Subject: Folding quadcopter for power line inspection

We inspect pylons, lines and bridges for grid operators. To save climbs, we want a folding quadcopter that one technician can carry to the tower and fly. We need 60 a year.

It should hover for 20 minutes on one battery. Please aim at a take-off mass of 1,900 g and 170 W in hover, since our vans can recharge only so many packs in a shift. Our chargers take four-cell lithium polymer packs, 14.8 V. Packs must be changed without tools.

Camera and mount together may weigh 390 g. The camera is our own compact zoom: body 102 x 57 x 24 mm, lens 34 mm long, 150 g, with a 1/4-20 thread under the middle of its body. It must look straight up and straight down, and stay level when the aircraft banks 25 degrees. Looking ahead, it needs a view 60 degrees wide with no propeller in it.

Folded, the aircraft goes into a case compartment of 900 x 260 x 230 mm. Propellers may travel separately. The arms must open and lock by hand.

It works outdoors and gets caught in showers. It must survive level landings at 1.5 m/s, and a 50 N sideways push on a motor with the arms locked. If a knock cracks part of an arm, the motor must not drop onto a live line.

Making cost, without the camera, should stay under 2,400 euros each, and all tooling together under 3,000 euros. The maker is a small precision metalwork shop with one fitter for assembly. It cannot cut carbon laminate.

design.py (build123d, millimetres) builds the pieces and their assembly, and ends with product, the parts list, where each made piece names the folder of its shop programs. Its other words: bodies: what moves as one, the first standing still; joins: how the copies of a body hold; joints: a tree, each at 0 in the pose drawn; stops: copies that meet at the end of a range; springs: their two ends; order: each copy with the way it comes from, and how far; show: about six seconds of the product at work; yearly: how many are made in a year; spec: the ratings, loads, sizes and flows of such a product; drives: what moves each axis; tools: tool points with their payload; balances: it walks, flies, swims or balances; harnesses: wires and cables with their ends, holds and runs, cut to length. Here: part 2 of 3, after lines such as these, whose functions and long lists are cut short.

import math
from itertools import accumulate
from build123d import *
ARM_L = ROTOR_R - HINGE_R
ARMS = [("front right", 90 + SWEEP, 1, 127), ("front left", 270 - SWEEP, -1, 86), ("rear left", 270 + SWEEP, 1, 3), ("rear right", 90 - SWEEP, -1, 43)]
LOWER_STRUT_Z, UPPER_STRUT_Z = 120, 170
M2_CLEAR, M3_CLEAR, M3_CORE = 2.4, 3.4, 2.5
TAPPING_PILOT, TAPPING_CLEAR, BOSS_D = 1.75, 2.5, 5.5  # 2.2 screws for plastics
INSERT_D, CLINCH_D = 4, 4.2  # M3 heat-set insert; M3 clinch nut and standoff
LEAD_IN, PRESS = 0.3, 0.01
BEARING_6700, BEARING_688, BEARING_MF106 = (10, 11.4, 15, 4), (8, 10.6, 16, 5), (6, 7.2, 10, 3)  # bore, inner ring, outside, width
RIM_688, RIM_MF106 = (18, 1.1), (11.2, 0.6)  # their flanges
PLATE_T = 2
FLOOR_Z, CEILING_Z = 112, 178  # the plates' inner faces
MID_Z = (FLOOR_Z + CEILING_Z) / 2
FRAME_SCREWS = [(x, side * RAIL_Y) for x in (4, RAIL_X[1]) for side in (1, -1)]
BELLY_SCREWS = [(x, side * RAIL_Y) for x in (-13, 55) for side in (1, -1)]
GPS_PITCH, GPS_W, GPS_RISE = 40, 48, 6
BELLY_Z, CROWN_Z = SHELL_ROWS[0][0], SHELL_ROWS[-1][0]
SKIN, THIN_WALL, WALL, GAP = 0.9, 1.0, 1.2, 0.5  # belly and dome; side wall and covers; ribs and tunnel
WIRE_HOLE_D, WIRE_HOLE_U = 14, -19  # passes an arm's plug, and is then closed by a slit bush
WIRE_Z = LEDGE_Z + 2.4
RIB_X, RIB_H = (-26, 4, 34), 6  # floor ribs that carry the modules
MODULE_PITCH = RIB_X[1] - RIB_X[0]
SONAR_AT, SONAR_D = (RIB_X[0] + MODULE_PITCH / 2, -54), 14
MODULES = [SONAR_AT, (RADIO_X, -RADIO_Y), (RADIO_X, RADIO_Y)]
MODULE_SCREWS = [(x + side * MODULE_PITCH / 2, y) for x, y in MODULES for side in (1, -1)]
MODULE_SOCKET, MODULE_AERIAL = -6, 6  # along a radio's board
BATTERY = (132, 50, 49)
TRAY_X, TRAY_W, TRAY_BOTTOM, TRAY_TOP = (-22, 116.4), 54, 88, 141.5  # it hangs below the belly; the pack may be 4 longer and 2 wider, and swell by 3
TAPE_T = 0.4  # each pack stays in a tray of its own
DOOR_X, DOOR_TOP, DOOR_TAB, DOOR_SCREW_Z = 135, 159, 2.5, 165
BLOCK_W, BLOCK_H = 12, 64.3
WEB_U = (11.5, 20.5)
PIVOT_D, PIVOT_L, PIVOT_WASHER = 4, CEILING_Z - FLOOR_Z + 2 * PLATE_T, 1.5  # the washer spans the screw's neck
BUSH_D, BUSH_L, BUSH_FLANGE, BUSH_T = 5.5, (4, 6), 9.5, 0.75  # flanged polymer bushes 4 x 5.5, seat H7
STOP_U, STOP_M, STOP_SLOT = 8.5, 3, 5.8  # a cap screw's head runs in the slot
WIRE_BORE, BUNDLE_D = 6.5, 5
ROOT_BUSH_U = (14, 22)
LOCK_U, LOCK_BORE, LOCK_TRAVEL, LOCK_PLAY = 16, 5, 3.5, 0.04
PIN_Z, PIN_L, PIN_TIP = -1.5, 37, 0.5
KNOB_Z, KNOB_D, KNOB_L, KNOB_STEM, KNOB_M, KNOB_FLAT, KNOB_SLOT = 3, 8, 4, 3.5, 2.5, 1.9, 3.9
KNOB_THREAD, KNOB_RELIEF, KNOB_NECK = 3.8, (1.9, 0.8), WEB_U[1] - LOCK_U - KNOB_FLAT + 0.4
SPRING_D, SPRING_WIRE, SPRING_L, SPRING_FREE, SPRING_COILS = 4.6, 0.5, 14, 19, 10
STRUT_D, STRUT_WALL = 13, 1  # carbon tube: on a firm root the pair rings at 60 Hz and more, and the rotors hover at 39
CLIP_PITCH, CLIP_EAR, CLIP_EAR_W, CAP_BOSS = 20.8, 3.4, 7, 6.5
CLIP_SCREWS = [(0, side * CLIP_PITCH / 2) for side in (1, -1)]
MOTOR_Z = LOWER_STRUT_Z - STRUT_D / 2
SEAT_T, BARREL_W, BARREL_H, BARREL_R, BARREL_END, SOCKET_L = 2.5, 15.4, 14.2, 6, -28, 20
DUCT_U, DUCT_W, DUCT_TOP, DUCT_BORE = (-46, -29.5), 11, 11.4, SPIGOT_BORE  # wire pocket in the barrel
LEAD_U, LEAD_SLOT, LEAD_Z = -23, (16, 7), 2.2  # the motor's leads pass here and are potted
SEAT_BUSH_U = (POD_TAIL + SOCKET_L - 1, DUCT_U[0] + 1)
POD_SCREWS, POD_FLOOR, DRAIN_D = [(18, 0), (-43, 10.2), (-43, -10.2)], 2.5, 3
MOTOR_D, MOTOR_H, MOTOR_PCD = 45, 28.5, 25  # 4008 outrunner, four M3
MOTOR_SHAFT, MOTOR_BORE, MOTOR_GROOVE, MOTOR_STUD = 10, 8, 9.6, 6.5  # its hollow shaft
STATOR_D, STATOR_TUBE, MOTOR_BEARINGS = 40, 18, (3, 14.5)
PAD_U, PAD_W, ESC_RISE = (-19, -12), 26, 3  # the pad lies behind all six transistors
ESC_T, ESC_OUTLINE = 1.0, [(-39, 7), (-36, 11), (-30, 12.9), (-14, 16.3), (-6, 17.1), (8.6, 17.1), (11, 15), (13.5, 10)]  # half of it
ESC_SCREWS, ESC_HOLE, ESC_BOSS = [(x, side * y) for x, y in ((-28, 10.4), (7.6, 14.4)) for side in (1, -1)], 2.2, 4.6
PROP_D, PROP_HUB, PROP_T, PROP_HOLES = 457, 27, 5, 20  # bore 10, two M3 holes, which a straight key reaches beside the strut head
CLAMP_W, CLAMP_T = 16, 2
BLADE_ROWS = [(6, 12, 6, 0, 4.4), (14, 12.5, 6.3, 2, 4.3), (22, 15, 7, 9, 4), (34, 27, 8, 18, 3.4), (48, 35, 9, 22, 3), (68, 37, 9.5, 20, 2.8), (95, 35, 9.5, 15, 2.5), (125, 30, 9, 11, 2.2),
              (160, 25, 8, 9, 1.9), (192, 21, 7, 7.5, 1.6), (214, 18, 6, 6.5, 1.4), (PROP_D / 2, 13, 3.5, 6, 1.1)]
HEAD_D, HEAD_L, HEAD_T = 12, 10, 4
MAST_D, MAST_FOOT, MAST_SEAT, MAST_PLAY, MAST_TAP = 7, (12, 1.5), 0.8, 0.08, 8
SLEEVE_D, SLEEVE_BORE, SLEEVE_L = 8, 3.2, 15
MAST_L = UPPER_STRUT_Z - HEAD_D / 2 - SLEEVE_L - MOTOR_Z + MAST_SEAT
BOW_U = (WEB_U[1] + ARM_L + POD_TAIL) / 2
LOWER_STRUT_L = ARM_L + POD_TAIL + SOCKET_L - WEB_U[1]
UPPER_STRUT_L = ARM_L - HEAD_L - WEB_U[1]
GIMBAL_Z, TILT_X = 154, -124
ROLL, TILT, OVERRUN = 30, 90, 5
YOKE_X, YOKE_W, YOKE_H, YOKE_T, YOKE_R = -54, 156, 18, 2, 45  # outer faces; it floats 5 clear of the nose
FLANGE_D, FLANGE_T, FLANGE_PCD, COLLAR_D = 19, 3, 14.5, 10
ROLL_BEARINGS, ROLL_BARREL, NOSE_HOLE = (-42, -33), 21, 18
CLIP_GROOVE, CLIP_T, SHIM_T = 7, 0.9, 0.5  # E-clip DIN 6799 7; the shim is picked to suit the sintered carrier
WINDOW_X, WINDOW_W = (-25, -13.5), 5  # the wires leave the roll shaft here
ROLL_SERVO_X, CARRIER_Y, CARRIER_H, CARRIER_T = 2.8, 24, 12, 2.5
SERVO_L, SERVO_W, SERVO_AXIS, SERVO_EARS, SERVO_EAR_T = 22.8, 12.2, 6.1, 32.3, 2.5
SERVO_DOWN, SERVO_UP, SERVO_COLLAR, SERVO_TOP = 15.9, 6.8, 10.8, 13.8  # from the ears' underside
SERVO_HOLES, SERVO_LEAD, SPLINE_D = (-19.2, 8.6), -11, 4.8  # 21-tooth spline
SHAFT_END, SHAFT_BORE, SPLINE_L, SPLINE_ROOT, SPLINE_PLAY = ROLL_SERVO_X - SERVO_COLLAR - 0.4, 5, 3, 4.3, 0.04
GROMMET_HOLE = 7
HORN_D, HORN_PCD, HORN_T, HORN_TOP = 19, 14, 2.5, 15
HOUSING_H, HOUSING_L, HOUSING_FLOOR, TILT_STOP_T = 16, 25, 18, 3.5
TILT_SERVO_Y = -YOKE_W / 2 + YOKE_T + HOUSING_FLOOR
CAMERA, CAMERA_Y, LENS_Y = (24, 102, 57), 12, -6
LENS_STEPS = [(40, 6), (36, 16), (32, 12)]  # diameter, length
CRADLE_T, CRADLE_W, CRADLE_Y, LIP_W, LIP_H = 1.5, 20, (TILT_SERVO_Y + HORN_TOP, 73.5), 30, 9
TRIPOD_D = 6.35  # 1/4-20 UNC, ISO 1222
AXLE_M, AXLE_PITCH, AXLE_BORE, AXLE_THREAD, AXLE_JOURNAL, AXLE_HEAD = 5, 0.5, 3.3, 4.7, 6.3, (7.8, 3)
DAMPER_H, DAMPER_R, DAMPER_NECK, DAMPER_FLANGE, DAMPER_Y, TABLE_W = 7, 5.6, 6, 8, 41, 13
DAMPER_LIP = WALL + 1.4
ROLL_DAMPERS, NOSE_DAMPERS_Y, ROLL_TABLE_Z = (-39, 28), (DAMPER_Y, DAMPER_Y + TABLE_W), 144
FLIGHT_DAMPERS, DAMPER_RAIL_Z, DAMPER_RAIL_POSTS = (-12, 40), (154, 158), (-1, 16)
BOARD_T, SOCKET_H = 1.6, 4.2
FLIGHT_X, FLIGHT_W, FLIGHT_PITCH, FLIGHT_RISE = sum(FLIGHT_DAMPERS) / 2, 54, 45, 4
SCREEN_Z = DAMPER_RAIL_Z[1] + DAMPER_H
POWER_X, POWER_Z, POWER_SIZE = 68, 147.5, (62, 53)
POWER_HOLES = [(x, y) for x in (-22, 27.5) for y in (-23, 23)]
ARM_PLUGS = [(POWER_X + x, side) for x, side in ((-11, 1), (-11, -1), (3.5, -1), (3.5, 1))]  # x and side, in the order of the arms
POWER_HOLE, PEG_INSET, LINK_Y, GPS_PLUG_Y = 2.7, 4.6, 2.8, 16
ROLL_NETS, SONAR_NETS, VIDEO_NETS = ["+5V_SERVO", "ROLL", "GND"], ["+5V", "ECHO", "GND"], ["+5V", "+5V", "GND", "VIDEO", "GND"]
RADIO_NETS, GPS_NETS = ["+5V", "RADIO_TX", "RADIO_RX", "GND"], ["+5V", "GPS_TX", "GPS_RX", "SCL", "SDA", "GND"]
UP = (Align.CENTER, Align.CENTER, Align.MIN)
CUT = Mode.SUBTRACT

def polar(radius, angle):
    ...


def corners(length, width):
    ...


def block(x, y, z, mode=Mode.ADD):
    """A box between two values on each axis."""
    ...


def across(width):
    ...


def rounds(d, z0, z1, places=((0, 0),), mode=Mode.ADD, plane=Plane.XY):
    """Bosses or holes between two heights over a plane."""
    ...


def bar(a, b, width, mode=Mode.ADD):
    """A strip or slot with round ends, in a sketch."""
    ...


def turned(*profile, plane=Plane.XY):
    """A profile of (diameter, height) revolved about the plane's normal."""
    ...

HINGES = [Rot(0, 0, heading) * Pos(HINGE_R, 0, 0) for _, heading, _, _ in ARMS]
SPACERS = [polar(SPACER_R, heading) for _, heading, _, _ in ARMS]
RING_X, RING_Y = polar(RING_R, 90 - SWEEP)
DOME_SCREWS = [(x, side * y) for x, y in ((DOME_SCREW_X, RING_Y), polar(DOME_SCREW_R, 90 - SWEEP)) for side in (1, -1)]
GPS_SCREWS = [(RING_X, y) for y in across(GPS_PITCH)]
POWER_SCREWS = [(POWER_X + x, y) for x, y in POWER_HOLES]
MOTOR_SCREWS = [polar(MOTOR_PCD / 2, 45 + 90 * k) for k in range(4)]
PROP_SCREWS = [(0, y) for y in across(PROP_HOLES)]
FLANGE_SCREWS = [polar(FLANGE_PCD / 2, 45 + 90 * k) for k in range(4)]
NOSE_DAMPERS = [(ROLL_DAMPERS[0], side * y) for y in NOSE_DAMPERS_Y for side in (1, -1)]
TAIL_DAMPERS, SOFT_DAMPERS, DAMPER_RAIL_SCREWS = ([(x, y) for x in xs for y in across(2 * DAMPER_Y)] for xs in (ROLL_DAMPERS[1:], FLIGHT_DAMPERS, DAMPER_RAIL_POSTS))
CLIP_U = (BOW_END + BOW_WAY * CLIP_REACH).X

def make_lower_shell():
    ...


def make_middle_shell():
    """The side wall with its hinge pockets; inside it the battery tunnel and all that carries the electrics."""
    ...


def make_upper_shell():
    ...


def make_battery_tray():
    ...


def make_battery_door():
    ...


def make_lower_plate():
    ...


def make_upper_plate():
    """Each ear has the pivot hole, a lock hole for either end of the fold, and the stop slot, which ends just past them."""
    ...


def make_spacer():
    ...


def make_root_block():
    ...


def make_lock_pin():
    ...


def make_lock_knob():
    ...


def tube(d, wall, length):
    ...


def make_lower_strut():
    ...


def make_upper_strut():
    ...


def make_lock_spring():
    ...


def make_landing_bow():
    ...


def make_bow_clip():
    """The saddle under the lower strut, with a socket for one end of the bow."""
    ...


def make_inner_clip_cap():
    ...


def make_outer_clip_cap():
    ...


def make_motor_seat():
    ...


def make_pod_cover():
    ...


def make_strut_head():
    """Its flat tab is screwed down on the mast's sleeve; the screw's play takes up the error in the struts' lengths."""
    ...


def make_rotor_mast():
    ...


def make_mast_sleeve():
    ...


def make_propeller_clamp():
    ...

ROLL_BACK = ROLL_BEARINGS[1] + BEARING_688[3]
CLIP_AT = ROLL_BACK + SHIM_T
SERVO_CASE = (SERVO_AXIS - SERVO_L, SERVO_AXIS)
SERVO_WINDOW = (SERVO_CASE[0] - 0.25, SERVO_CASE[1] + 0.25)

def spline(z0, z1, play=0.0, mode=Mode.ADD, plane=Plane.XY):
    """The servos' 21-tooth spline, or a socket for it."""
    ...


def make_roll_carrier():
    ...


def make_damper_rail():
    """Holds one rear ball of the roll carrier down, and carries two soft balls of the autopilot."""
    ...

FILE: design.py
def make_roll_shaft():
    d, back, tip = BEARING_688[0], YOKE_X + FLANGE_T, YOKE_X - YOKE_T
    with BuildPart() as shaft:
        add(turned((SHAFT_BORE + 1, tip), (d - 2 * LEAD_IN, tip), (d, tip + LEAD_IN), (d, YOKE_X), (FLANGE_D, YOKE_X), (FLANGE_D, back), (COLLAR_D, back), (COLLAR_D, ROLL_BEARINGS[0]), (d, ROLL_BEARINGS[0]),
                   (d, CLIP_AT), (CLIP_GROOVE, CLIP_AT), (CLIP_GROOVE, CLIP_AT + CLIP_T + 0.05), (d, CLIP_AT + CLIP_T + 0.05),
                   (d, SHAFT_END - LEAD_IN), (d - 2 * LEAD_IN, SHAFT_END), (0, SHAFT_END), (0, SHAFT_END - SPLINE_L), (SHAFT_BORE, SHAFT_END - SPLINE_L), (SHAFT_BORE, tip + 0.5), plane=Plane.YZ))
        spline(SHAFT_END - SPLINE_L, SHAFT_END, SPLINE_PLAY, CUT, Plane.YZ)
        rounds(2, YOKE_X, back, FLANGE_SCREWS, CUT, Plane.YZ)
        with BuildSketch():
            with Locations((sum(WINDOW_X) / 2, 0)):
                SlotOverall(WINDOW_X[1] - WINDOW_X[0], WINDOW_W)
        extrude(amount=d, mode=CUT)
    return shaft.part


def make_yoke():
    tip = TILT_X - SERVO_HOLES[1] - 5
    with BuildPart() as yoke:
        with BuildSketch():
            with Locations((tip, 0)):
                RectangleRounded(2 * (YOKE_X - tip), YOKE_W, YOKE_R)
                RectangleRounded(2 * (YOKE_X - tip - YOKE_T), YOKE_W - 2 * YOKE_T, YOKE_R - YOKE_T, mode=CUT)
        extrude(amount=YOKE_H / 2, both=True)
        split(bisect_by=Plane.YZ.offset(tip), keep=Keep.TOP)
        fillet(yoke.edges().filter_by(Axis.Y).group_by(Axis.X)[0], 6)
        rounds(BEARING_688[0] + 0.2, YOKE_X - YOKE_T, YOKE_X, mode=CUT, plane=Plane.YZ)
        rounds(2.2, YOKE_X - YOKE_T, YOKE_X, FLANGE_SCREWS, CUT, Plane.YZ)
        rounds(BEARING_MF106[2] - PRESS, 0, -YOKE_W, [(TILT_X, 0)], CUT, Plane.XZ)  # seat of an MF106 bearing
        rounds(TAPPING_CLEAR, 0, YOKE_W, [(TILT_X - x, 0) for x in SERVO_HOLES], CUT, Plane.XZ)
        rounds(GROMMET_HOLE, 0, YOKE_W, [(TILT_X - SERVO_LEAD, 0)], CUT, Plane.XZ)  # for the servo's lead
    return yoke.part


def make_servo_housing():
    """Built in the servo's own frame; its y points up in the product."""
    mid, top = sum(SERVO_CASE) / 2, HOUSING_L - HOUSING_FLOOR
    holes = [(x, 0) for x in SERVO_HOLES]
    stop = (CRADLE_W / 2 + 7 * math.sin(math.radians(OVERRUN))) / math.cos(math.radians(OVERRUN))
    with BuildPart() as housing:
        with BuildSketch(Plane.XY.offset(top)):
            with Locations((mid, 0)):
                RectangleRounded(SERVO_EARS + 3.7, HOUSING_H, 3)
        extrude(amount=-HOUSING_L)
        block(across(14), (HOUSING_H / 2 - 1, stop + TILT_STOP_T), (top - 12, top))
        block(across(14), (stop, stop + TILT_STOP_T), (top, HORN_TOP + CRADLE_T))  # stops the cradle past either end of its travel
        block((mid - SERVO_EARS / 2 - 0.3, mid + SERVO_EARS / 2 + 0.3), across(SERVO_W + GAP), (0, top), CUT)
        block(SERVO_WINDOW, across(SERVO_W + GAP), (-HOUSING_FLOOR, 0), CUT)
        rounds(TAPPING_PILOT, -HOUSING_FLOOR, 0, holes, CUT)
    return housing.part


def make_camera_cradle():
    """Built about the tilt axis. Bends have an inside radius of one thickness."""
    t, floor, back = CRADLE_T, -CAMERA[2] / 2, CAMERA[0] / 2 + 0.1
    left, right = CRADLE_Y
    with BuildPart() as cradle:
        with BuildSketch(Plane.YZ):
            with Locations(((left + right) / 2, 0)):
                RectangleRounded(right - left, 2 * (t - floor), 2 * t)
                RectangleRounded(right - left - 2 * t, -2 * floor, t, mode=CUT)
        extrude(amount=CRADLE_W, both=True)
        with BuildSketch(Plane.XZ):
            bar((0, 0), (0, 2 * floor), CRADLE_W)
        extrude(amount=YOKE_W, both=True, mode=Mode.INTERSECT)
        with BuildSketch(Plane.XZ.offset(-CAMERA_Y)):  # the lip keeps the camera from turning
            RectangleRounded(2 * (back + t), 2 * (t - floor), 2 * t)
            RectangleRounded(2 * back, -2 * floor, t, mode=CUT)
            with Locations((0, floor - t)):
                Rectangle(CRADLE_W, LIP_H, align=(Align.MIN, Align.MIN), mode=Mode.INTERSECT)
        extrude(amount=LIP_W / 2, both=True)
        rounds(6.6, floor - t, floor, [(0, CAMERA_Y)], CUT)
        horn = [(0, z) for z in across(HORN_PCD)]
        rounds(2.2, 0, YOKE_W, horn, CUT, Plane.XZ)
        rounds(3, 0, -YOKE_W, horn, CUT, Plane.XZ)  # a driver reaches the horn's screws through these
        rounds(AXLE_M + 0.1, -YOKE_W, YOKE_W, mode=CUT, plane=Plane.XZ)
    return cradle.part


AXLE_PROFILE = [(AXLE_M - 0.7, -AXLE_THREAD), (AXLE_M, 0.35 - AXLE_THREAD), (AXLE_M, 0), (BEARING_MF106[0], 0), (BEARING_MF106[0], AXLE_JOURNAL), (AXLE_HEAD[0] - 0.8, AXLE_JOURNAL),
                (AXLE_HEAD[0], AXLE_JOURNAL + 0.4), (AXLE_HEAD[0], AXLE_JOURNAL + AXLE_HEAD[1])]


def make_tilt_axle():
    return turned((AXLE_BORE, -AXLE_THREAD), *AXLE_PROFILE, (AXLE_BORE + 2, AXLE_PROFILE[-1][1]), (AXLE_BORE, AXLE_PROFILE[-1][1] - 1))


# ---- Boards
def make_screen_panel():
    feet = corners(FLIGHT_DAMPERS[1] - FLIGHT_DAMPERS[0], 2 * DAMPER_Y)
    with BuildPart() as panel:
        with BuildSketch():
            RectangleRounded(FLIGHT_W + 2, FLIGHT_W + 2, 4)
            for foot, standoff in zip(feet, corners(FLIGHT_PITCH, FLIGHT_PITCH)):
                bar(foot, standoff, 12)
            with Locations(*feet):
                Circle(DAMPER_NECK / 2, mode=CUT)
            with GridLocations(FLIGHT_PITCH, FLIGHT_PITCH, 2, 2):
                Circle(CLINCH_D / 2, mode=CUT)
        extrude(amount=WALL)
    return panel.part


def board(size, holes, d):
    with BuildPart() as bare:
        with BuildSketch():
            RectangleRounded(*size, 3)
            with Locations(*holes):
                Circle(d / 2, mode=CUT)
        extrude(amount=BOARD_T)
    return bare.part


def make_flight_board():
    return board((FLIGHT_W, FLIGHT_W), corners(FLIGHT_PITCH, FLIGHT_PITCH), M3_CLEAR)


def make_power_board():
    with BuildPart() as bare:
        add(board(POWER_SIZE, POWER_HOLES, POWER_HOLE))
        rounds(3, 0, BOARD_T, [(x - POWER_X, side * (POWER_SIZE[1] / 2 - PEG_INSET)) for x, side in ARM_PLUGS], CUT)  # pegs of the Micro-Fit sockets
    return bare.part


def make_speed_controller():
    """Its parts face down in the pod."""
    with BuildPart() as bare:
        with BuildSketch():
            Polygon(*[(x, -y) for x, y in ESC_OUTLINE], *ESC_OUTLINE[::-1], align=None)
            with Locations(*ESC_SCREWS):
                Circle(ESC_HOLE / 2, mode=CUT)
        extrude(amount=ESC_T)
    return bare.part


# ---- Bought units
def aerofoil(radius, chord, lead, angle, thick, hand):
    """A cambered blade section; the leading edge is the higher one."""
    def point(share, rise):
        y, z, _ = Vector(lead - share * chord, rise * thick).rotate(Axis.Z, angle)
        return Vector(radius, hand * y, z + PROP_T / 2)
    camber = 0.3 if angle > 4 else 0
    shape = [(1, 0.12), (0.7, 0.35), (0.35, 0.5), (0.1, 0.36)]
    arch = lambda share: 4 * camber * share * (1 - share)
    points = [point(s, arch(s) + h) for s, h in shape] + [point(0, 0)] + [point(s, arch(s) - h) for s, h in shape[::-1]]
    return Face(Wire([Edge.make_spline(points, parameters=[0, 3, 6.5, 9, 10.5, 12, 14.5, 18, 21]), Edge.make_line(points[-1], points[0])]))


def make_propeller(hand):
    with BuildPart() as blade:
        loft([aerofoil(*row, hand) for row in BLADE_ROWS])
    with BuildPart() as propeller:
        rounds(PROP_HUB, 0, PROP_T)
        with PolarLocations(0, 2):
            add(blade.part)
        rounds(MOTOR_SHAFT, 0, PROP_T, mode=CUT)
        rounds(3.2, 0, PROP_T, PROP_SCREWS, CUT)
    return propeller.part


def make_motor_base():
    top = MOTOR_BEARINGS[1] + BEARING_6700[3]
    with BuildPart() as base:
        with BuildSketch():
            Circle(18)
            with PolarLocations(19, 4):
                Circle(6.5, mode=CUT)
        extrude(amount=4)
        rounds(STATOR_TUBE, 0, top)
        rounds(BEARING_6700[2] - 1.4, 0, top, mode=CUT)
        rounds(BEARING_6700[2], 0, MOTOR_BEARINGS[0] + BEARING_6700[3], mode=CUT)
        rounds(BEARING_6700[2], MOTOR_BEARINGS[1], top, mode=CUT)
        rounds(3, 0, 4, MOTOR_SCREWS, CUT)
    return base.part


def make_motor_stator():
    with BuildPart() as stator:
        rounds(STATOR_D, 8, 16)
        rounds(STATOR_D - 3, 5.5, 18.5)  # twelve coils stand out above and below the stack
        rounds(STATOR_TUBE, 0, MOTOR_H, mode=CUT)
        with PolarLocations(STATOR_D / 2 - 3, 12):
            Box(10, 1.4, MOTOR_H, align=UP, mode=CUT)
    return stator.part


def make_motor_bell():
    with BuildPart() as bell:
        add(turned((MOTOR_BORE, 1.6), (MOTOR_SHAFT, 1.6), (MOTOR_SHAFT, 2.5), (MOTOR_GROOVE, 2.5), (MOTOR_GROOVE, 3), (MOTOR_SHAFT, 3), (MOTOR_SHAFT, 18.5), (11.2, 18.5), (11.2, 20), (MOTOR_D - 2, 20), (MOTOR_D - 2, 16.5),
                   (STATOR_D + 0.5, 16.5), (STATOR_D + 0.5, 7.5), (MOTOR_D - 2, 7.5), (MOTOR_D - 2, 4.5), (MOTOR_D, 4.5), (MOTOR_D, 20.5), (MOTOR_D - 2, 21.5), (PROP_HUB, 22.5), (PROP_HUB, MOTOR_H),
                   (MOTOR_SHAFT, MOTOR_H), (MOTOR_SHAFT, MOTOR_H + MOTOR_STUD - 0.4), (MOTOR_SHAFT - 0.8, MOTOR_H + MOTOR_STUD), (MOTOR_BORE, MOTOR_H + MOTOR_STUD)))
        with PolarLocations(STATOR_D / 2 + 0.4, 14):  # gaps between the magnets
            block(across(2), across(1.6), (7, 17), CUT)
        rounds(6, 19, MOTOR_H, [polar(17.2, 45 * k) for k in range(8)], CUT)
        rounds(3, 19, MOTOR_H, PROP_SCREWS, CUT)
    return bell.part


def ring(bore, d, height):
    return tube(d, (d - bore) / 2, height)


def make_inner_ring(size):
    return ring(size[0], size[1], size[3])


def make_outer_ring(size, flange=None):
    """With its shields, which lie a little below the faces."""
    _, inner, d, w = size
    lip = d - 0.35 * (d - inner)
    rim = [(d, w - flange[1]), (flange[0], w - flange[1]), (flange[0], w)] if flange else [(d, w - 0.15), (d - 0.3, w)]
    return turned((inner + 0.2, 0.2), (lip, 0.2), (lip, 0), (d - 0.3, 0), (d, 0.15), *rim, (lip, w), (lip, w - 0.2), (inner + 0.2, w - 0.2))


def make_servo_case():
    with BuildPart() as case:
        block(SERVO_CASE, across(SERVO_W), (-SERVO_DOWN, SERVO_UP))
        fillet(case.edges().filter_by(Axis.Z), 0.6)
        with BuildSketch():
            with Locations((sum(SERVO_CASE) / 2, 0)):
                RectangleRounded(SERVO_EARS, SERVO_W, 1)
        extrude(amount=SERVO_EAR_T)
        rounds(M2_CLEAR, 0, SERVO_EAR_T, [(x, 0) for x in SERVO_HOLES], CUT)
        rounds(11.6, SERVO_UP, SERVO_COLLAR)
        rounds(5.6, SERVO_UP, SERVO_COLLAR, [(-6.6, 0)])
        rounds(SPLINE_D + 0.1, SERVO_UP - 2, SERVO_COLLAR, mode=CUT)
    return case.part


def make_servo_output():
    with BuildPart() as output:
        rounds(SPLINE_D + 0.04, SERVO_UP - 2, SERVO_COLLAR)
        spline(SERVO_COLLAR, SERVO_TOP)
        rounds(2, SERVO_TOP - 5, SERVO_TOP, mode=CUT)
    return output.part


def make_servo_horn():
    with BuildPart() as horn:
        rounds(HORN_D, HORN_TOP - HORN_T, HORN_TOP)
        rounds(8, SERVO_COLLAR + 0.5, HORN_TOP)
        spline(SERVO_COLLAR, SERVO_TOP, mode=CUT)
        rounds(2.2, SERVO_TOP, HORN_TOP, mode=CUT)
        rounds(2, SERVO_COLLAR, HORN_TOP, [(0, y) for y in across(HORN_PCD)], CUT)
    return horn.part


LENS_FRONT = -CAMERA[0] / 2 - sum(length for _, length in LENS_STEPS)


def make_camera():
    """Built about the tilt axis."""
    deep, wide, high = CAMERA
    right = CAMERA_Y + wide / 2
    with BuildPart() as camera:
        block(across(deep), (right - wide, right), across(high))
        fillet(camera.edges(), 3)
        x = -deep / 2
        for d, length in LENS_STEPS:
            add(turned((0, x), (d, x), (d, x - length + 0.8), (d - 1.6, x - length), (0, x - length), plane=Plane.YZ.shift_origin((0, LENS_Y, 0))))
            x -= length
        rounds(22, x, x + 3, [(LENS_Y, 0)], CUT, Plane.YZ)
        rounds(9, high / 2, high / 2 + 1.5, [(0, right - 16)])  # shutter button
        rounds(5, high / 2, high / 2 + 0.8, [(0, right - 34)])  # power button
        block((deep / 2 - 0.5, deep / 2), (right - wide + 6, right - 30), across(high - 12), CUT)  # screen
        rounds(17, deep / 2, deep / 2 + 0.8, [(right - 15, -6)], plane=Plane.YZ)  # menu dial
        block((-deep / 2, 0.5 - deep / 2), (right - 40, right - 24), (16, 22), CUT)  # flash
        block(across(5.2), (right - 2.5, right), across(3), CUT)  # socket for supply, video and trigger
        rounds(TRIPOD_D, -high / 2, 6 - high / 2, [(0, CAMERA_Y)], CUT)
    return camera.part


def make_lens_glass():
    return turned((0, 0), (22, 0), (22, 1.5), (0, 1.5))


def slab(length, width, height, radius=0.0):
    with BuildPart() as piece:
        Box(length, width, height, align=UP)
        if radius:
            fillet(piece.edges(), radius)
    return piece.part


def socket(x, y, pins):
    """An upright JST GH socket on a module's board; its row runs along y."""
    with Locations((x, y, BOARD_T)):
        Box(5.4, 1.25 * pins + 3.3, SOCKET_H, align=UP)
        block(across(4.4), across(1.25 * pins + 1.5), (1, SOCKET_H), CUT)


def make_height_sensor():
    with BuildPart() as sensor:
        add(board((MODULE_PITCH + 6, 17), [(x, 0) for x in across(MODULE_PITCH)], TAPPING_CLEAR))
        face = BELLY_Z - FLOOR_Z - RIB_H
        add(turned((0, 0), (SONAR_D, 0), (SONAR_D, face), (SONAR_D - 2, face), (SONAR_D - 3, face + 1), (0, face + 1)))
        socket(0, 0, len(SONAR_NETS))
    return sensor.part


def make_radio(pins):
    with BuildPart() as radio:
        add(board((MODULE_PITCH + 6, 24), [(x, 0) for x in across(MODULE_PITCH)], TAPPING_CLEAR))
        block((-2, 11), across(20), (BOARD_T, 4.5))  # screening can
        rounds(6.35, 4.5, 11, [(MODULE_AERIAL, 0)])  # SMA jack, 1/4-36
        socket(MODULE_SOCKET, 0, pins)
    return radio.part


def make_aerial():
    return turned((6.35, 0), (8.5, 0), (8.5, 10), (6.5, 13), (5, 45), (3, 46.5), (0, 46.5), (0, 5), (6.35, 5))


def make_satellite_receiver():
    with BuildPart() as receiver:
        add(board((GPS_W, GPS_W), [(0, y) for y in across(GPS_PITCH)], M3_CLEAR))
        block(across(25), across(25), (BOARD_T, BOARD_T + 4))  # ceramic patch on its ground plane
        block((7, 21), across(16), (-2.5, 0))
        with Locations((GPS_W / 2, GPS_PLUG_Y, BOARD_T)):  # side-entry JST GH socket
            block((-5, 0), across(10.8), (0, 5.2))
            block((-3.2, 0), across(9), (0.4, 4.8), CUT)
    return receiver.part


def make_damper(wall):
    """A hollow ball, whose wall sets its rate."""
    with BuildPart() as hollow:
        with Locations((0, 0, DAMPER_H / 2)):
            Sphere(DAMPER_R - wall)
        rounds(2 * DAMPER_R, wall, DAMPER_H - wall, mode=Mode.INTERSECT)
    with BuildPart() as damper:
        with Locations((0, 0, DAMPER_H / 2)):
            Sphere(DAMPER_R)
        rounds(TABLE_W, 0, DAMPER_H, mode=Mode.INTERSECT)
        for z, way in ((0, -1), (DAMPER_H, 1)):
            add(turned((0, z), (DAMPER_NECK, z), (DAMPER_NECK, z + way * WALL), (DAMPER_FLANGE, z + way * WALL), (DAMPER_NECK - 0.5, z + way * DAMPER_LIP), (0, z + way * DAMPER_LIP)))
        add(hollow.part, mode=CUT)
        rounds(2, -DAMPER_H, 2 * DAMPER_H, mode=CUT)
    return damper.part


def make_lead_seal():
    """Silicone that fills the slot round the motor's three leads."""
    (length, width), bend = LEAD_SLOT, 6
    with BuildPart() as seal:
        for grow, height in ((0, -SEAT_T), (1.6, 0.8)):
            with BuildSketch():
                SlotOverall(length + grow, width + grow, rotation=90)
            extrude(amount=height)
        with Locations(Pos(bend, 0, LEAD_Z - bend) * Rot(90, 0, 0)):
            Torus(bend, 2.2, mode=CUT)
    return seal.part


def make_cable_bush(bore, d, length):
    """0.3 over the size of its hole."""
    return turned((bore, -length), (d - 0.4, -length), (d + 0.3, 0.5 - length), (d + 0.3, 0), (d + 2, 0), (d + 2, 1.5), (bore, 1.5))


def make_slit_bush(whole):
    """It is put round a bundle that is already drawn in."""
    with BuildPart() as bush:
        add(whole)
        block((0, WIRE_HOLE_D), across(0.1), across(WIRE_HOLE_D), CUT)
    return bush.part


def make_grommet():
    with BuildPart() as grommet:
        rounds(10, -1.5, YOKE_T + 1.5)
        rounds(4, -1.5, YOKE_T + 1.5, mode=CUT)
        fillet(grommet.edges(), 0.8)
        add(ring(GROMMET_HOLE, 11, YOKE_T), mode=CUT)
    return grommet.part


# ---- Standard parts
def make_screw(d, length, head, height, key, domed=False):
    crown = [(head, 0.2 * height), (0.85 * head, 0.6 * height), (0.55 * head, height)] if domed else [(head, 0.9 * height), (0.92 * head, height)]
    with BuildPart() as screw:
        add(turned((0, -length), (0.76 * d, -length), (d, 0.12 * d - length), (d, 0), (head, 0), *crown, (0, height)))
        with BuildSketch(Plane.XY.offset(height)):
            RegularPolygon(key / 2, 6, major_radius=False)
        extrude(amount=-0.6 * height, mode=CUT)
    return screw.part


def make_tapping_screw(length):
    with BuildPart() as screw:
        add(turned((0, -length), (0.4, -length), (2.2, 1.8 - length), (2.2, 0), (4.2, 0), (4.2, 1), (2.8, 1.8), (0, 1.8)))
        block(across(2.2), across(0.5), (0.9, 2), CUT)
        block(across(0.5), across(2.2), (0.9, 2), CUT)
    return screw.part


def make_shoulder_screw(length):
    d = PIVOT_D - 0.02  # f9
    with BuildPart() as screw:
        add(turned((0, -7), (2.4, -7), (3, -6.7), (3, -1.5), (2.2, -1.5), (2.2, 0), (d - 0.2, 0), (d, 0.1), (d, length), (7, length), (7, length + 2.7), (6.4, length + 3), (0, length + 3)))
        with BuildSketch(Plane.XY.offset(length + 3)):
            RegularPolygon(1, 6, major_radius=False)
        extrude(amount=-1.5, mode=CUT)
    return screw.part


def make_thumb_screw(d, length, head, height):
    with BuildPart() as screw:
        add(turned((0, -length), (0.8 * d, -length), (d, 0.1 * d - length), (d, 0), (head, 0), (head, height - 0.4), (head - 0.8, height), (0, height)))
        rounds(0.9, 0, height, [polar(head / 2, 15 * k + 7) for k in range(24)], CUT)
    return screw.part


def make_lock_nut():
    with BuildPart() as nut:
        with BuildSketch():
            RegularPolygon(2.75, 6, major_radius=False)
        extrude(amount=2.4)
        add(turned((0, 2.4), (5.2, 2.4), (4.4, 4), (0, 4)))
        rounds(3, 0, 4, mode=CUT)
    return nut.part


def make_thin_nut():
    with BuildPart() as nut:
        with BuildSketch():
            RegularPolygon(4, 6, major_radius=False)
            Circle(AXLE_M / 2, mode=CUT)
        extrude(amount=2.7)
    return nut.part


def make_e_clip():
    with BuildPart() as clip:
        add(ring(CLIP_GROOVE, 14, CLIP_T))
        block((0, 8), across(5.8), (0, CLIP_T), CUT)
    return clip.part


def make_bush(length):
    low = BUSH_T - length
    return turned((PIVOT_D + 0.04, low), (BUSH_D - 0.6, low), (BUSH_D, low + 0.5), (BUSH_D, 0), (BUSH_FLANGE, 0), (BUSH_FLANGE, BUSH_T), (PIVOT_D + 0.04, BUSH_T))


def make_clinch_nut():
    return turned((3, -0.9), (CLINCH_D, -0.9), (CLINCH_D, 0), (6.3, 0), (6.3, 1.5), (3, 1.5))


# ---- Places
FLIP, ALONG = Rot(180, 0, 0), Rot(0, 90, 0)
ROOTS = [hinge * Pos(0, 0, MID_Z) for hinge in HINGES]
MOTORS = [hinge * Pos(ARM_L, 0, MOTOR_Z) for hinge in HINGES]
ROTORS = [motor * Rot(0, 0, blades - heading) for motor, (_, heading, _, blades) in zip(MOTORS, ARMS)]
CLIPS = [hinge * Pos(BOW_U, 0, LOWER_STRUT_Z) * Rot(0, 0, turn) * Pos(CLIP_U, 0, 0) for hinge in HINGES for turn in (0, 180)]
ON_PROP, ON_MAST, UNDER_SEAT = Pos(0, 0, MOTOR_H + PROP_T), Pos(0, 0, MAST_L - MAST_SEAT), Pos(0, 0, -SEAT_T - ESC_RISE)
GIMBAL = Pos(0, 0, GIMBAL_Z)
TILT_AXIS = Pos(TILT_X, 0, GIMBAL_Z)
IDLER = TILT_AXIS * Rot(-90, 0, 0)
ROLL_SERVO = Plane((ROLL_SERVO_X, 0, GIMBAL_Z), x_dir=(0, 1, 0), z_dir=(-1, 0, 0)).location
TILT_SERVO = Plane((TILT_X, TILT_SERVO_Y, GIMBAL_Z), x_dir=(-1, 0, 0), z_dir=(0, 1, 0)).location
MODULE_Z, FLIGHT_Z, GPS_Z = FLOOR_Z + RIB_H, SCREEN_Z + FLIGHT_RISE, CEILING_Z + GPS_RISE
FLIGHT_SCREWS = [(FLIGHT_X + x, y) for x, y in corners(FLIGHT_PITCH, FLIGHT_PITCH)]
BATTERY_X, BATTERY_Z = sum(TRAY_X) / 2, TRAY_BOTTOM + THIN_WALL + TAPE_T

if __name__ == "__main__":
    short_m3, m3, foot_screw, prop_screw = (make_screw(3, length, 5.7, 1.65, 2, domed=True) for length in (5, 6, 8, 12))
    m2, short_m2 = (make_screw(2, length, 3.8, 2, 1.5) for length in (5, 4))
    tapping, long_tapping = make_tapping_screw(6.5), make_tapping_screw(9.5)
    stop_screw, mast_screw = (make_screw(3, length, 5.5, 3, 2.5) for length in (6, 25))
    washer, lock_nut, insert, clinch_nut = ring(3.2, 8, PIVOT_WASHER), make_lock_nut(), turned((3, -4), (INSERT_D, -4), (INSERT_D, 0), (3, 0)), make_clinch_nut()
    board_standoff, receiver_standoff = ring(3, CLINCH_D, FLIGHT_RISE), ring(3, CLINCH_D, GPS_RISE)
    spacer, root_block, pivot, lower_bush, upper_bush = make_spacer(), make_root_block(), make_shoulder_screw(PIVOT_L), *map(make_bush, BUSH_L)
    lock_pin, lock_knob, lock_spring = make_lock_pin(), make_lock_knob(), make_lock_spring()
    lower_strut, upper_strut, landing_bow, bow_clip = make_lower_strut(), make_upper_strut(), make_landing_bow(), make_bow_clip()
    outer_cap, inner_cap, lead_seal = make_outer_clip_cap(), make_inner_clip_cap(), make_lead_seal()
    shell_cable_bush = make_slit_bush(make_cable_bush(BUNDLE_D, WIRE_HOLE_D, 3))
    root_cable_bush, seat_cable_bush = (make_slit_bush(ring(BUNDLE_D, d + 0.3, b - a)) for d, (a, b) in ((WIRE_BORE, ROOT_BUSH_U), (DUCT_BORE, SEAT_BUSH_U)))
    mast_sleeve, propeller_clamp, damper_rail = make_mast_sleeve(), make_propeller_clamp(), make_damper_rail()
    motor_seat, pod_cover, strut_head, rotor_mast = make_motor_seat(), make_pod_cover(), make_strut_head(), make_rotor_mast()
    motor_base, motor_stator, motor_bell, circlip = make_motor_base(), make_motor_stator(), make_motor_bell(), ring(MOTOR_GROOVE, 11.6, 0.4)
    inner_6700, outer_6700, inner_688, outer_688 = make_inner_ring(BEARING_6700), make_outer_ring(BEARING_6700), make_inner_ring(BEARING_688), make_outer_ring(BEARING_688, RIM_688)
    speed_controller, thermal_pad = make_speed_controller(), slab(PAD_U[1] - PAD_U[0], PAD_W, ESC_RISE)
    servo_case, servo_output, damper, soft_damper, aerial = make_servo_case(), make_servo_output(), make_damper(2), make_damper(0.5), make_aerial()

    assembly = Compound(children=[
        Pos(0, 0, FLOOR_Z - PLATE_T) * make_lower_plate(),  # Lower plate-1
        Pos(0, 0, CEILING_Z) * make_upper_plate(),  # Upper plate-1
        *[Pos(x, y, FLOOR_Z) * spacer for x, y in SPACERS],  # Spacer
        *[Pos(x, y) * end * m3 for end in (Pos(0, 0, FLOOR_Z - PLATE_T) * FLIP, Pos(0, 0, CEILING_Z + PLATE_T)) for x, y in SPACERS],  # Spacer screw, thread lock
        Location() * make_lower_shell(),  # Lower shell-1
        Location() * make_middle_shell(),  # Middle shell-1
        Location() * make_upper_shell(),  # Upper shell-1
        *[Pos(x, y, FLOOR_Z) * FLIP * insert for x, y in FRAME_SCREWS],  # Insert
        Pos(DOOR_X - DOOR_TAB, 0, DOOR_SCREW_Z) * ALONG * insert,  # Insert-5
        *[Pos(x, y, FLOOR_Z - PLATE_T) * FLIP * m3 for x, y in FRAME_SCREWS],  # Frame screw, thread lock
        *[Pos(x, y, FLOOR_Z) * clinch_nut for x, y in BELLY_SCREWS],  # Clinch nut

        *[Pos(x, y, CEILING_Z) * FLIP * clinch_nut for x, y in DOME_SCREWS],  # Clinch nut
        *[Pos(x, y, FLOOR_Z - PLATE_T - 2) * FLIP * m3 for x, y in BELLY_SCREWS],  # Shell screw, thread lock
        *[Pos(x, y, CEILING_Z + PLATE_T + 2) * m3 for x, y in DOME_SCREWS],  # Shell screw, thread lock

        Location() * make_battery_tray(),  # Battery tray-1
        Pos(BATTERY_X, 0, BATTERY_Z - TAPE_T) * slab(120, 40, TAPE_T),  # Battery tape-1
        Pos(BATTERY_X, 0, BATTERY_Z) * slab(*BATTERY, 3),  # Battery-1
        Location() * make_battery_door(),  # Battery door-1
        Pos(DOOR_X, 0, DOOR_SCREW_Z) * ALONG * make_thumb_screw(3, 6, 12, 2.5),  # Door thumb screw-1

        *[root * root_block for root in ROOTS],  # Root block
        *[root * Pos(0, 0, BLOCK_H / 2) * upper_bush for root in ROOTS],  # Upper hinge bush
        *[root * FLIP * Pos(0, 0, BLOCK_H / 2) * lower_bush for root in ROOTS],  # Lower hinge bush
        *[hinge * Pos(0, 0, FLOOR_Z - PLATE_T + PIVOT_L) * FLIP * pivot for hinge in HINGES],  # Pivot screw
        *[hinge * Pos(0, 0, CEILING_Z + PLATE_T) * washer for hinge in HINGES],  # Pivot washer
        *[hinge * Pos(0, 0, CEILING_Z + PLATE_T + PIVOT_WASHER) * lock_nut for hinge in HINGES],  # Pivot nut
        *[root * Pos(STOP_U, 0, BLOCK_H / 2) * stop_screw for root in ROOTS],  # Stop screw, thread lock
        *[root * Pos(LOCK_U, 0, PIN_Z - SPRING_L) * lock_spring for root in ROOTS],  # Lock spring
        *[root * Pos(LOCK_U, 0, PIN_Z) * lock_pin for root in ROOTS],  # Lock pin
        *[root * Pos(LOCK_U + KNOB_FLAT, 0, KNOB_Z) * ALONG * lock_knob for root in ROOTS],  # Lock knob
        *[hinge * Pos(WEB_U[1], 0, LOWER_STRUT_Z) * ALONG * lower_strut for hinge in HINGES],  # Lower strut
        *[hinge * Pos(WEB_U[1], 0, UPPER_STRUT_Z) * ALONG * upper_strut for hinge in HINGES],  # Upper strut
        *[hinge * Pos(BOW_U, 0, 0) * landing_bow for hinge in HINGES],  # Landing bow
        *[clip * bow_clip for clip in CLIPS[0::2]],  # Outer bow clip
        *[clip * bow_clip for clip in CLIPS[1::2]],  # Inner bow clip
        *[clip * outer_cap for clip in CLIPS[0::2]],  # Outer clip cap
        *[clip * inner_cap for clip in CLIPS[1::2]],  # Inner clip cap
        *[clip * Pos(x, y, -CLIP_EAR) * FLIP * long_tapping for clip in CLIPS for x, y in CLIP_SCREWS],  # Clip screw
        *[hinge * Pos(WIRE_HOLE_U, 0, WIRE_Z) * ALONG * FLIP * shell_cable_bush for hinge in HINGES],  # Shell cable bush
        *[hinge * Pos(ROOT_BUSH_U[0], 0, LOWER_STRUT_Z) * ALONG * root_cable_bush for hinge in HINGES],  # Root cable bush
        *[motor * Pos(SEAT_BUSH_U[0], 0, STRUT_D / 2) * ALONG * seat_cable_bush for motor in MOTORS],  # Seat cable bush
        *[motor * motor_seat for motor in MOTORS],  # Motor seat
        *[motor * Pos(LEAD_U, 0, 0) * lead_seal for motor in MOTORS],  # Lead seal
        *[motor * UNDER_SEAT * Pos(sum(PAD_U) / 2, 0) * thermal_pad for motor in MOTORS],  # Thermal pad
        *[motor * UNDER_SEAT * FLIP * speed_controller for motor in MOTORS],  # Speed controller
        *[motor * UNDER_SEAT * Pos(x, y, -ESC_T) * FLIP * m2 for motor in MOTORS for x, y in ESC_SCREWS],  # Controller screw, thread lock
        *[motor * Pos(0, 0, -SEAT_T) * pod_cover for motor in MOTORS],  # Pod cover
        *[motor * Pos(x, y, -SEAT_T - POD_FLOOR) * FLIP * m2 for motor in MOTORS for x, y in POD_SCREWS],  # Pod screw, thread lock
        *[hinge * Pos(ARM_L, 0, UPPER_STRUT_Z) * strut_head for hinge in HINGES],  # Strut head

        *[motor * motor_base for motor in MOTORS],  # Motor base
        *[motor * motor_stator for motor in MOTORS],  # Motor stator
        *[rotor * motor_bell for rotor in ROTORS],  # Motor bell
        *[motor * Pos(0, 0, z) * outer_6700 for motor in MOTORS for z in MOTOR_BEARINGS],  # Motor bearing outer ring
        *[rotor * Pos(0, 0, z) * inner_6700 for rotor in ROTORS for z in MOTOR_BEARINGS],  # Motor bearing inner ring
        *[rotor * Pos(0, 0, MOTOR_BEARINGS[0] - 0.45) * circlip for rotor in ROTORS],  # Motor circlip
        *[motor * Pos(x, y, -SEAT_T) * FLIP * m3 for motor in MOTORS for x, y in MOTOR_SCREWS],  # Motor screw, thread lock
        *[rotor * Pos(0, 0, MOTOR_H) * make_propeller(1) for rotor in ROTORS[0::2]],  # Propeller CCW
        *[rotor * Pos(0, 0, MOTOR_H) * make_propeller(-1) for rotor in ROTORS[1::2]],  # Propeller CW
        *[rotor * ON_PROP * propeller_clamp for rotor in ROTORS],  # Propeller clamp
        *[rotor * ON_PROP * Pos(x, y, CLAMP_T) * prop_screw for rotor in ROTORS for x, y in PROP_SCREWS],  # Hub screw, thread lock
        *[motor * Pos(0, 0, -MAST_SEAT) * rotor_mast for motor in MOTORS],  # Rotor mast
        *[motor * Pos(0, 0, -SEAT_T) * FLIP * foot_screw for motor in MOTORS],  # Mast foot screw, thread lock
        *[motor * ON_MAST * mast_sleeve for motor in MOTORS],  # Mast sleeve
        *[motor * ON_MAST * Pos(0, 0, SLEEVE_L + HEAD_T) * mast_screw for motor in MOTORS],  # Mast screw, thread lock

        *[Pos(x, y, ROLL_TABLE_Z) * damper for x, y in NOSE_DAMPERS],  # Damper
        *[Pos(x, y, DAMPER_RAIL_Z[0] - DAMPER_H) * damper for x, y in TAIL_DAMPERS],  # Damper
        *[Pos(0, y, DAMPER_RAIL_Z[0]) * damper_rail for _, y in TAIL_DAMPERS],  # Damper rail
        *[Pos(x, y, DAMPER_RAIL_Z[1]) * long_tapping for x, y in DAMPER_RAIL_SCREWS],  # Rail screw
        *[Pos(x, y, DAMPER_RAIL_Z[1]) * soft_damper for x, y in SOFT_DAMPERS],  # Soft damper
        GIMBAL * make_roll_carrier(),  # Roll carrier-1
        Pos(ROLL_BEARINGS[0] + BEARING_688[3], 0, GIMBAL_Z) * ALONG * FLIP * outer_688,  # Roll bearing outer ring-1
        Pos(ROLL_BEARINGS[1], 0, GIMBAL_Z) * ALONG * outer_688,  # Roll bearing outer ring-2
        *[Pos(x, 0, GIMBAL_Z) * ALONG * inner_688 for x in ROLL_BEARINGS],  # Roll bearing inner ring
        ROLL_SERVO * servo_case,  # Roll servo case-1
        ROLL_SERVO * servo_output,  # Roll servo output-1
        *[ROLL_SERVO * Pos(x, 0, 0) * FLIP * long_tapping for x in SERVO_HOLES],  # Servo screw
        GIMBAL * make_roll_shaft(),  # Roll shaft-1
        Pos(ROLL_BACK, 0, GIMBAL_Z) * ALONG * ring(BEARING_688[0], 14, SHIM_T),  # Shaft shim-1
        Pos(CLIP_AT, 0, GIMBAL_Z) * ALONG * make_e_clip(),  # Shaft clip-1
        GIMBAL * make_yoke(),  # Yoke-1
        *[GIMBAL * Pos(YOKE_X - YOKE_T, y, z) * ALONG * FLIP * m2 for y, z in FLANGE_SCREWS],  # Yoke screw, thread lock
        Pos(YOKE_X - YOKE_T, 0, GIMBAL_Z) * ALONG * FLIP * make_cable_bush(3, SHAFT_BORE, 8),  # Shaft cable bush-1
        TILT_SERVO * Pos(SERVO_LEAD, 0, -HOUSING_FLOOR - YOKE_T) * make_grommet(),  # Grommet-1
        TILT_SERVO * make_servo_housing(),  # Servo housing-1
        TILT_SERVO * servo_case,  # Tilt servo case-1
        TILT_SERVO * servo_output,  # Tilt servo output-1
        TILT_SERVO * make_servo_horn(),  # Servo horn-1
        *[TILT_SERVO * Pos(x, 0, SERVO_EAR_T) * long_tapping for x in SERVO_HOLES],  # Servo screw
        *[TILT_SERVO * Pos(x, 0, -HOUSING_FLOOR - YOKE_T) * FLIP * long_tapping for x in SERVO_HOLES],  # Housing screw
        TILT_SERVO * Pos(0, 0, HORN_TOP) * m2,  # Horn screw, thread lock-1
        *[TILT_SERVO * Pos(0, y, HORN_TOP + CRADLE_T) * short_m2 for y in across(HORN_PCD)],  # Cradle screw, thread lock
        TILT_AXIS * make_camera_cradle(),  # Camera cradle-1
        IDLER * Pos(0, 0, YOKE_W / 2 - 2.4) * make_outer_ring(BEARING_MF106, RIM_MF106),  # Tilt bearing outer ring-1
        IDLER * Pos(0, 0, YOKE_W / 2 - 2.4) * make_inner_ring(BEARING_MF106),  # Tilt bearing inner ring-1
        IDLER * Pos(0, 0, CRADLE_Y[1]) * make_tilt_axle(),  # Tilt axle-1
        IDLER * Pos(0, 0, CRADLE_Y[1] + AXLE_PROFILE[-1][1]) * make_cable_bush(2.3, AXLE_BORE, 6),  # Axle cable bush-1
        IDLER * Pos(0, 0, CRADLE_Y[1] - CRADLE_T) * FLIP * make_thin_nut(),  # Axle nut, thread lock-1
        TILT_AXIS * make_camera(),  # Camera-1
        TILT_AXIS * Pos(LENS_FRONT + 1.5, LENS_Y, 0) * ALONG * make_lens_glass(),  # Camera lens-1
        TILT_AXIS * Pos(0, CAMERA_Y, -CAMERA[2] / 2 - CRADLE_T) * FLIP * make_thumb_screw(TRIPOD_D, 6, 16, 3),  # Tripod thumb screw-1

        Pos(POWER_X, 0, POWER_Z) * make_power_board(),  # Power board-1
        *[Pos(x, y, POWER_Z + BOARD_T) * tapping for x, y in POWER_SCREWS],  # Power board screw
        Pos(FLIGHT_X, 0, SCREEN_Z) * make_screen_panel(),  # Screen panel-1
        *[Pos(x, y, SCREEN_Z) * board_standoff for x, y in FLIGHT_SCREWS],  # Short standoff
        Pos(FLIGHT_X, 0, FLIGHT_Z) * make_flight_board(),  # Flight board-1
        *[Pos(x, y, FLIGHT_Z + BOARD_T) * short_m3 for x, y in FLIGHT_SCREWS],  # Board screw, thread lock
        *[Pos(x, y, CEILING_Z) * receiver_standoff for x, y in GPS_SCREWS],  # Long standoff
        Pos(RING_X, 0, GPS_Z) * make_satellite_receiver(),  # Satellite receiver-1
        *[Pos(x, y, GPS_Z + BOARD_T) * short_m3 for x, y in GPS_SCREWS],  # Board screw, thread lock
        Pos(*MODULES[0], MODULE_Z) * make_height_sensor(),  # Height sensor-1
        Pos(*MODULES[1], MODULE_Z) * make_radio(len(RADIO_NETS)),  # Control radio-1
        Pos(*MODULES[2], MODULE_Z) * make_radio(len(VIDEO_NETS)),  # Video transmitter-1
        *[Pos(x + MODULE_AERIAL, y, MODULE_Z + 6) * aerial for x, y in MODULES[1:]],  # Aerial
        *[Pos(x, y, MODULE_Z + BOARD_T) * tapping for x, y in MODULE_SCREWS],  # Module screw
    ])


# ---- The product
def copies(name, count, batch=1):
    """The names of one batch of a piece's copies."""
    return [f"{name}-{(batch - 1) * count + k + 1}" for k in range(count)]


def each(n, *names):
    return [f"{name}-{n}" for name in names]


def spot(place, x=0.0, y=0.0, z=0.0):
    return [round(v, 3) for v in (place * Pos(x, y, z)).position]


def way(place, x=0.0, y=0.0, z=0.0):
    return [round(v, 6) for v in (place * Pos(x, y, z)).position - place.position]


def put(names, side=None, travel=20):
    return {"put": [names] if isinstance(names, str) else names} | ({"from": side, "travel": travel} if side else {})


def made(name, material, finish, **more):
    return {name: {"folder": name.lower().replace(" ", "_"), "material": material, "finish": finish} | more}


def unit(name, material, finish, grams, *threads):
    return {"bought": name, "material": material, "finish": finish, "grams": grams} | ({"threads": list(threads)} if threads else {})


def thread(d, start, end, pitch=None, male=False):
    return {"male": male, "d": d, "pitch": pitch or {2: 0.4, 2.5: 0.45, 3: 0.5}[d], "from": list(start), "to": list(end)}


ABOVE, BELOW, AHEAD, BEHIND, LEFT, RIGHT = [0, 0, 1], [0, 0, -1], [-1, 0, 0], [1, 0, 0], [0, -1, 0], [0, 1, 0]
AL, AL_SHEET, AL_HARD, STAINLESS = "aluminium 6061-T6", "aluminium 5052-H32", "aluminium 7075-T6", "stainless steel 420"
YELLOW, BLACK, SILVER = "#f2b705 paint", "black anodised", "aluminium"
MOTOR = "brushless outrunner motor 4008, 300 KV, 0.22 ohm, 14.8 V, 16 A, 270 W, hollow shaft 10 x 8, for 18 inch propellers"
SERVO = "digital servo 20 g, metal gears 250:1, potentiometer, 200 deg, 5 V, 0.35 N m"
STILL_CAMERA = "compact zoom camera, 5 V 2 W, with video output and remote trigger"
SHOULDER_THREAD = thread(3, (0, 0, -1.5), (0, 0, -7), male=True)
SMA_JACK = thread(6.35, (MODULE_AERIAL, 0, 6), (MODULE_AERIAL, 0, 11), 0.706, male=True)

pieces = {
    **made("Lower plate", AL_HARD, BLACK), **made("Upper plate", AL_HARD, BLACK), **made("Spacer", AL, SILVER),
    **made("Lower shell", "PA12", YELLOW), **made("Middle shell", "PA12", YELLOW), **made("Upper shell", "PA12", YELLOW),
    **made("Battery tray", "PA12", "#c9c4bc plastic"), **made("Battery door", "PA12", "#8d8984 plastic"),
    **made("Root block", AL_HARD, SILVER), **made("Lock spring", "stainless steel 304", "stainless steel"),
    **made("Lock pin", STAINLESS, "stainless steel", threads=[thread(KNOB_M, (KNOB_FLAT, 0, KNOB_Z - PIN_Z), (-2, 0, KNOB_Z - PIN_Z))]),
    **made("Lock knob", AL_HARD, BLACK, threads=[thread(KNOB_M, (0, 0, 0), (0, 0, -KNOB_THREAD), male=True)]),  # goes in with thread lock
    **made("Outer bow clip", "PA12", "#8d8984 plastic", folder="bow_clip"), **made("Inner bow clip", "PA12", "black plastic", folder="bow_clip"),
    **made("Outer clip cap", "PA12", "#8d8984 plastic"), **made("Inner clip cap", "PA12", "black plastic"),
    **made("Motor seat", AL, BLACK), **made("Pod cover", "PA12", "black plastic"), **made("Strut head", AL, "grey anodised"), **made("Rotor mast", AL_HARD, SILVER),
    **made("Mast sleeve", AL_HARD, SILVER), **made("Propeller clamp", AL_HARD, SILVER), **made("Damper rail", "PA12", "black plastic"),
    **made("Roll carrier", "PA12", "black plastic"), **made("Roll shaft", AL_HARD, SILVER), **made("Yoke", AL_SHEET, "grey anodised"),
    **made("Servo housing", "PA12", "dark grey plastic"),
    **made("Camera cradle", AL_SHEET, BLACK),
    **made("Tilt axle", AL_HARD, BLACK, threads=[thread(AXLE_M, (0, 0, 0), (0, 0, -AXLE_THREAD), AXLE_PITCH, male=True)]),
    **made("Screen panel", AL_SHEET, SILVER),
    **made("Power board", "FR4", "green plastic"), **made("Flight board", "FR4", "green plastic"), **made("Speed controller", "FR4", "green plastic"),

    # Composite stock comes from its supplier cut to length.
    **{f"{place} strut": unit(f"roll-wrapped carbon fibre tube 13 x 11, 130 GPa, cut to {length}", "carbon fibre", "black plastic", round(0.058 * length, 1))
       for place, length in (("Lower", LOWER_STRUT_L), ("Upper", UPPER_STRUT_L))},
    "Landing bow": unit("pultruded glass fibre flat rod 10 x 1.5, 40 GPa, 1000 MPa, cut to 335", "glass fibre", "black plastic", 9.9),
    "Motor base": unit(MOTOR, AL_HARD, BLACK, 9, *[thread(3, (x, y, 0), (x, y, 4)) for x, y in MOTOR_SCREWS]),
    "Motor stator": unit(MOTOR, "copper on silicon steel", "copper", 43),
    "Motor bell": unit(MOTOR, "aluminium and steel", SILVER, 29, *[thread(3, (x, y, MOTOR_H), (x, y, 20)) for x, y in PROP_SCREWS]),
    "Motor bearing outer ring": unit(MOTOR, "bearing steel", "steel", 0.9), "Motor bearing inner ring": unit(MOTOR, "bearing steel", "steel", 0.5),
    "Motor circlip": unit(MOTOR, "spring steel", "blackened steel", 0.1),
    "Propeller CCW": unit("carbon propeller 18 x 6.1, two blades, bore 10, CCW", "carbon fibre", "black plastic", 20),
    "Propeller CW": unit("carbon propeller 18 x 6.1, two blades, bore 10, CW", "carbon fibre", "black plastic", 20),
    **{f"{axis} servo case": unit(SERVO, "aluminium", "black plastic", 19) for axis in ("Roll", "Tilt")},
    **{f"{axis} servo output": unit(SERVO, "steel", "steel", 1, thread(2, (0, 0, SERVO_TOP), (0, 0, SERVO_TOP - 5))) for axis in ("Roll", "Tilt")},
    "Servo horn": unit("round servo horn 19 mm, 21 teeth, tapped M2", "aluminium", BLACK, 1.9, *[thread(2, (0, y, HORN_TOP), (0, y, HORN_TOP - HORN_T)) for y in across(HORN_PCD)]),
    "Camera": unit(STILL_CAMERA, "PC", "black plastic", 148, thread(TRIPOD_D, (0, CAMERA_Y, -CAMERA[2] / 2), (0, CAMERA_Y, 5.5 - CAMERA[2] / 2), 1.27)),
    "Camera lens": unit(STILL_CAMERA, "glass", "clear", 1.5),
    "Battery": unit("lithium polymer battery pack 4S, 14.8 V, 7 Ah, 25 C, with protection board, thermistor and XT60 lead", "lithium polymer cells in foil", "#33507a plastic", 658),
    "Battery tape": unit("double-sided acrylic foam tape 120 x 40 x 0.4", "acrylic", "grey plastic", 1.5),
    "Thermal pad": unit("thermal pad 26 x 7 x 3, 3 W/mK, insulating, adhesive on one face", "acrylic", "grey plastic", 1.1),
    "Satellite receiver": unit("GPS receiver module with patch antenna and compass, 5 V", "FR4", "#b9a98c plastic", 18),
    "Height sensor": unit("ultrasonic range sensor module, 5 V, 6 m", "FR4", "black plastic", 4.5),
    "Control radio": unit("radio modem module 2.4 GHz, 100 mW, 5 V", "FR4", "steel", 7, SMA_JACK),
    "Video transmitter": unit("video transmitter module 5.8 GHz, 200 mW, 5 V", "FR4", "steel", 7, SMA_JACK),
    "Aerial": unit("stub antenna 2.4 and 5.8 GHz, SMA plug", "ABS", "black plastic", 4, thread(6.35, (0, 0, 0), (0, 0, 5), 0.706)),
    "Damper": unit("silicone damper ball 11 x 7, for 6 mm holes, 50 Shore A, 4 N/mm, for 400 g", "silicone", "blue rubber", 0.7),
    "Soft damper": unit("thin-walled silicone damper ball 11 x 7, for 6 mm holes, 30 Shore A, 0.11 N/mm, for 10 g", "silicone", "white rubber", 0.35),  # the autopilot rides at 19 Hz
    "Root cable bush": unit("slit silicone cable grommet bush, bore 5, for a 6.5 mm hole", "silicone", "black rubber", 0.16),
    "Seat cable bush": unit("slit silicone cable grommet bush, bore 5, for a 9 mm hole", "silicone", "black rubber", 0.23),
    "Axle cable bush": unit("silicone cable grommet bush, for a 3.3 mm hole", "silicone", "black rubber", 0.07),
    "Shell cable bush": unit("slit silicone cable grommet bush, bore 5, for a 14 mm hole", "silicone", "black rubber", 0.8),
    "Lead seal": unit("neutral-cure silicone sealant", "silicone", "black rubber", 0.3),
    "Shaft cable bush": unit("silicone cable grommet bush, for a 5 mm hole", "silicone", "black rubber", 0.17),
    "Grommet": unit("rubber grommet 4 x 7 x 2", "rubber EPDM", "black rubber", 0.28),
    "Lower hinge bush": unit("flanged plain bush 4 x 5.5 x 4, flange 9.5, plastic", "filled pa6 with solid lubricant", "dark grey plastic", 0.12),
    "Upper hinge bush": unit("flanged plain bush 4 x 5.5 x 6, flange 9.5, plastic", "filled pa6 with solid lubricant", "dark grey plastic", 0.15),
    "Pivot screw": unit("shoulder screw 4 x 70, M3, hardened stainless", STAINLESS, "stainless steel", 8, SHOULDER_THREAD),
    "Pivot washer": unit("thick washer 3.2 x 8 x 1.5, stainless", "stainless steel 304", "stainless steel", 0.5),
    "Shaft shim": unit("shim ring 8 x 14 x 0.5, stainless, DIN 988", "stainless steel 304", "stainless steel", 0.4),
    "Door thumb screw": unit("knurled thumb screw M3 x 6, low, head 12 x 2.5, with nylon locking patch", "stainless steel 304", "stainless steel", 2.4, thread(3, (0, 0, 0), (0, 0, -6), male=True)),
    "Tripod thumb screw": unit("knurled thumb screw 1/4-20 x 6, head 16 x 3, with nylon locking patch", "aluminium", BLACK, 2, thread(TRIPOD_D, (0, 0, 0), (0, 0, -6), 1.27, male=True)),
    "Tilt bearing outer ring": unit("flanged ball bearing MF106ZZ, 6 x 10 x 3", "stainless steel 420", "steel", 0.55),
    "Tilt bearing inner ring": unit("flanged ball bearing MF106ZZ, 6 x 10 x 3", "stainless steel 420", "steel", 0.25),
    "Roll bearing outer ring": unit("flanged ball bearing F688ZZ, 8 x 16 x 5", "stainless steel 420", "steel", 3.2),
    "Roll bearing inner ring": unit("flanged ball bearing F688ZZ, 8 x 16 x 5", "stainless steel 420", "steel", 1.3),
    "Mast screw, thread lock": {"bought": "ISO4762 M3x25"}, "Mast foot screw, thread lock": {"bought": "ISO7380 M3x8"}, "Stop screw, thread lock": {"bought": "ISO4762 M3x6"},
    **{f"{place} screw, thread lock": {"bought": "ISO7380 M3x6"} for place in ("Spacer", "Frame", "Shell", "Motor")},
    **{f"{place} screw, thread lock": {"bought": "ISO4762 M2x5"} for place in ("Pod", "Controller", "Yoke", "Horn")},
    **{f"{place} screw": {"bought": "TAPPING 2.2x9.5"} for place in ("Clip", "Servo", "Housing", "Rail")},
    **{f"{place} screw": {"bought": "TAPPING 2.2x6.5"} for place in ("Power board", "Module")},
    "Board screw, thread lock": {"bought": "ISO7380 M3x5"}, "Cradle screw, thread lock": {"bought": "ISO4762 M2x4"},
    "Hub screw, thread lock": {"bought": "ISO7380 M3x12"}, "Pivot nut": {"bought": "ISO10511 M3"},
    "Shaft clip": {"bought": "DIN6799 7"}, "Insert": {"bought": "INSERT M3x4"}, "Clinch nut": {"bought": "CLINCH M3"},
    "Axle nut, thread lock": {"bought": "ISO4035 M5x0.5"}, "Short standoff": {"bought": "STANDOFF M3x4"}, "Long standoff": {"bought": "STANDOFF M3x6"},
}

bodies = {
    "frame": ["Lower plate-1"],
    "yoke": [*each(1, "Roll shaft", "Roll servo output", "Shaft shim", "Shaft clip", "Shaft cable bush", "Yoke", "Grommet", "Servo housing", "Tilt servo case", "Tilt bearing outer ring"), *copies("Roll bearing inner ring", 2),
             *copies("Yoke screw, thread lock", 4), *copies("Servo screw", 2, 2), *copies("Housing screw", 2)],
    "cradle": [*each(1, "Camera cradle", "Tilt servo output", "Servo horn", "Tilt bearing inner ring", "Tilt axle", "Axle cable bush", "Axle nut, thread lock", "Camera", "Camera lens", "Tripod thumb screw", "Horn screw, thread lock"),
               *copies("Cradle screw, thread lock", 2)],
}
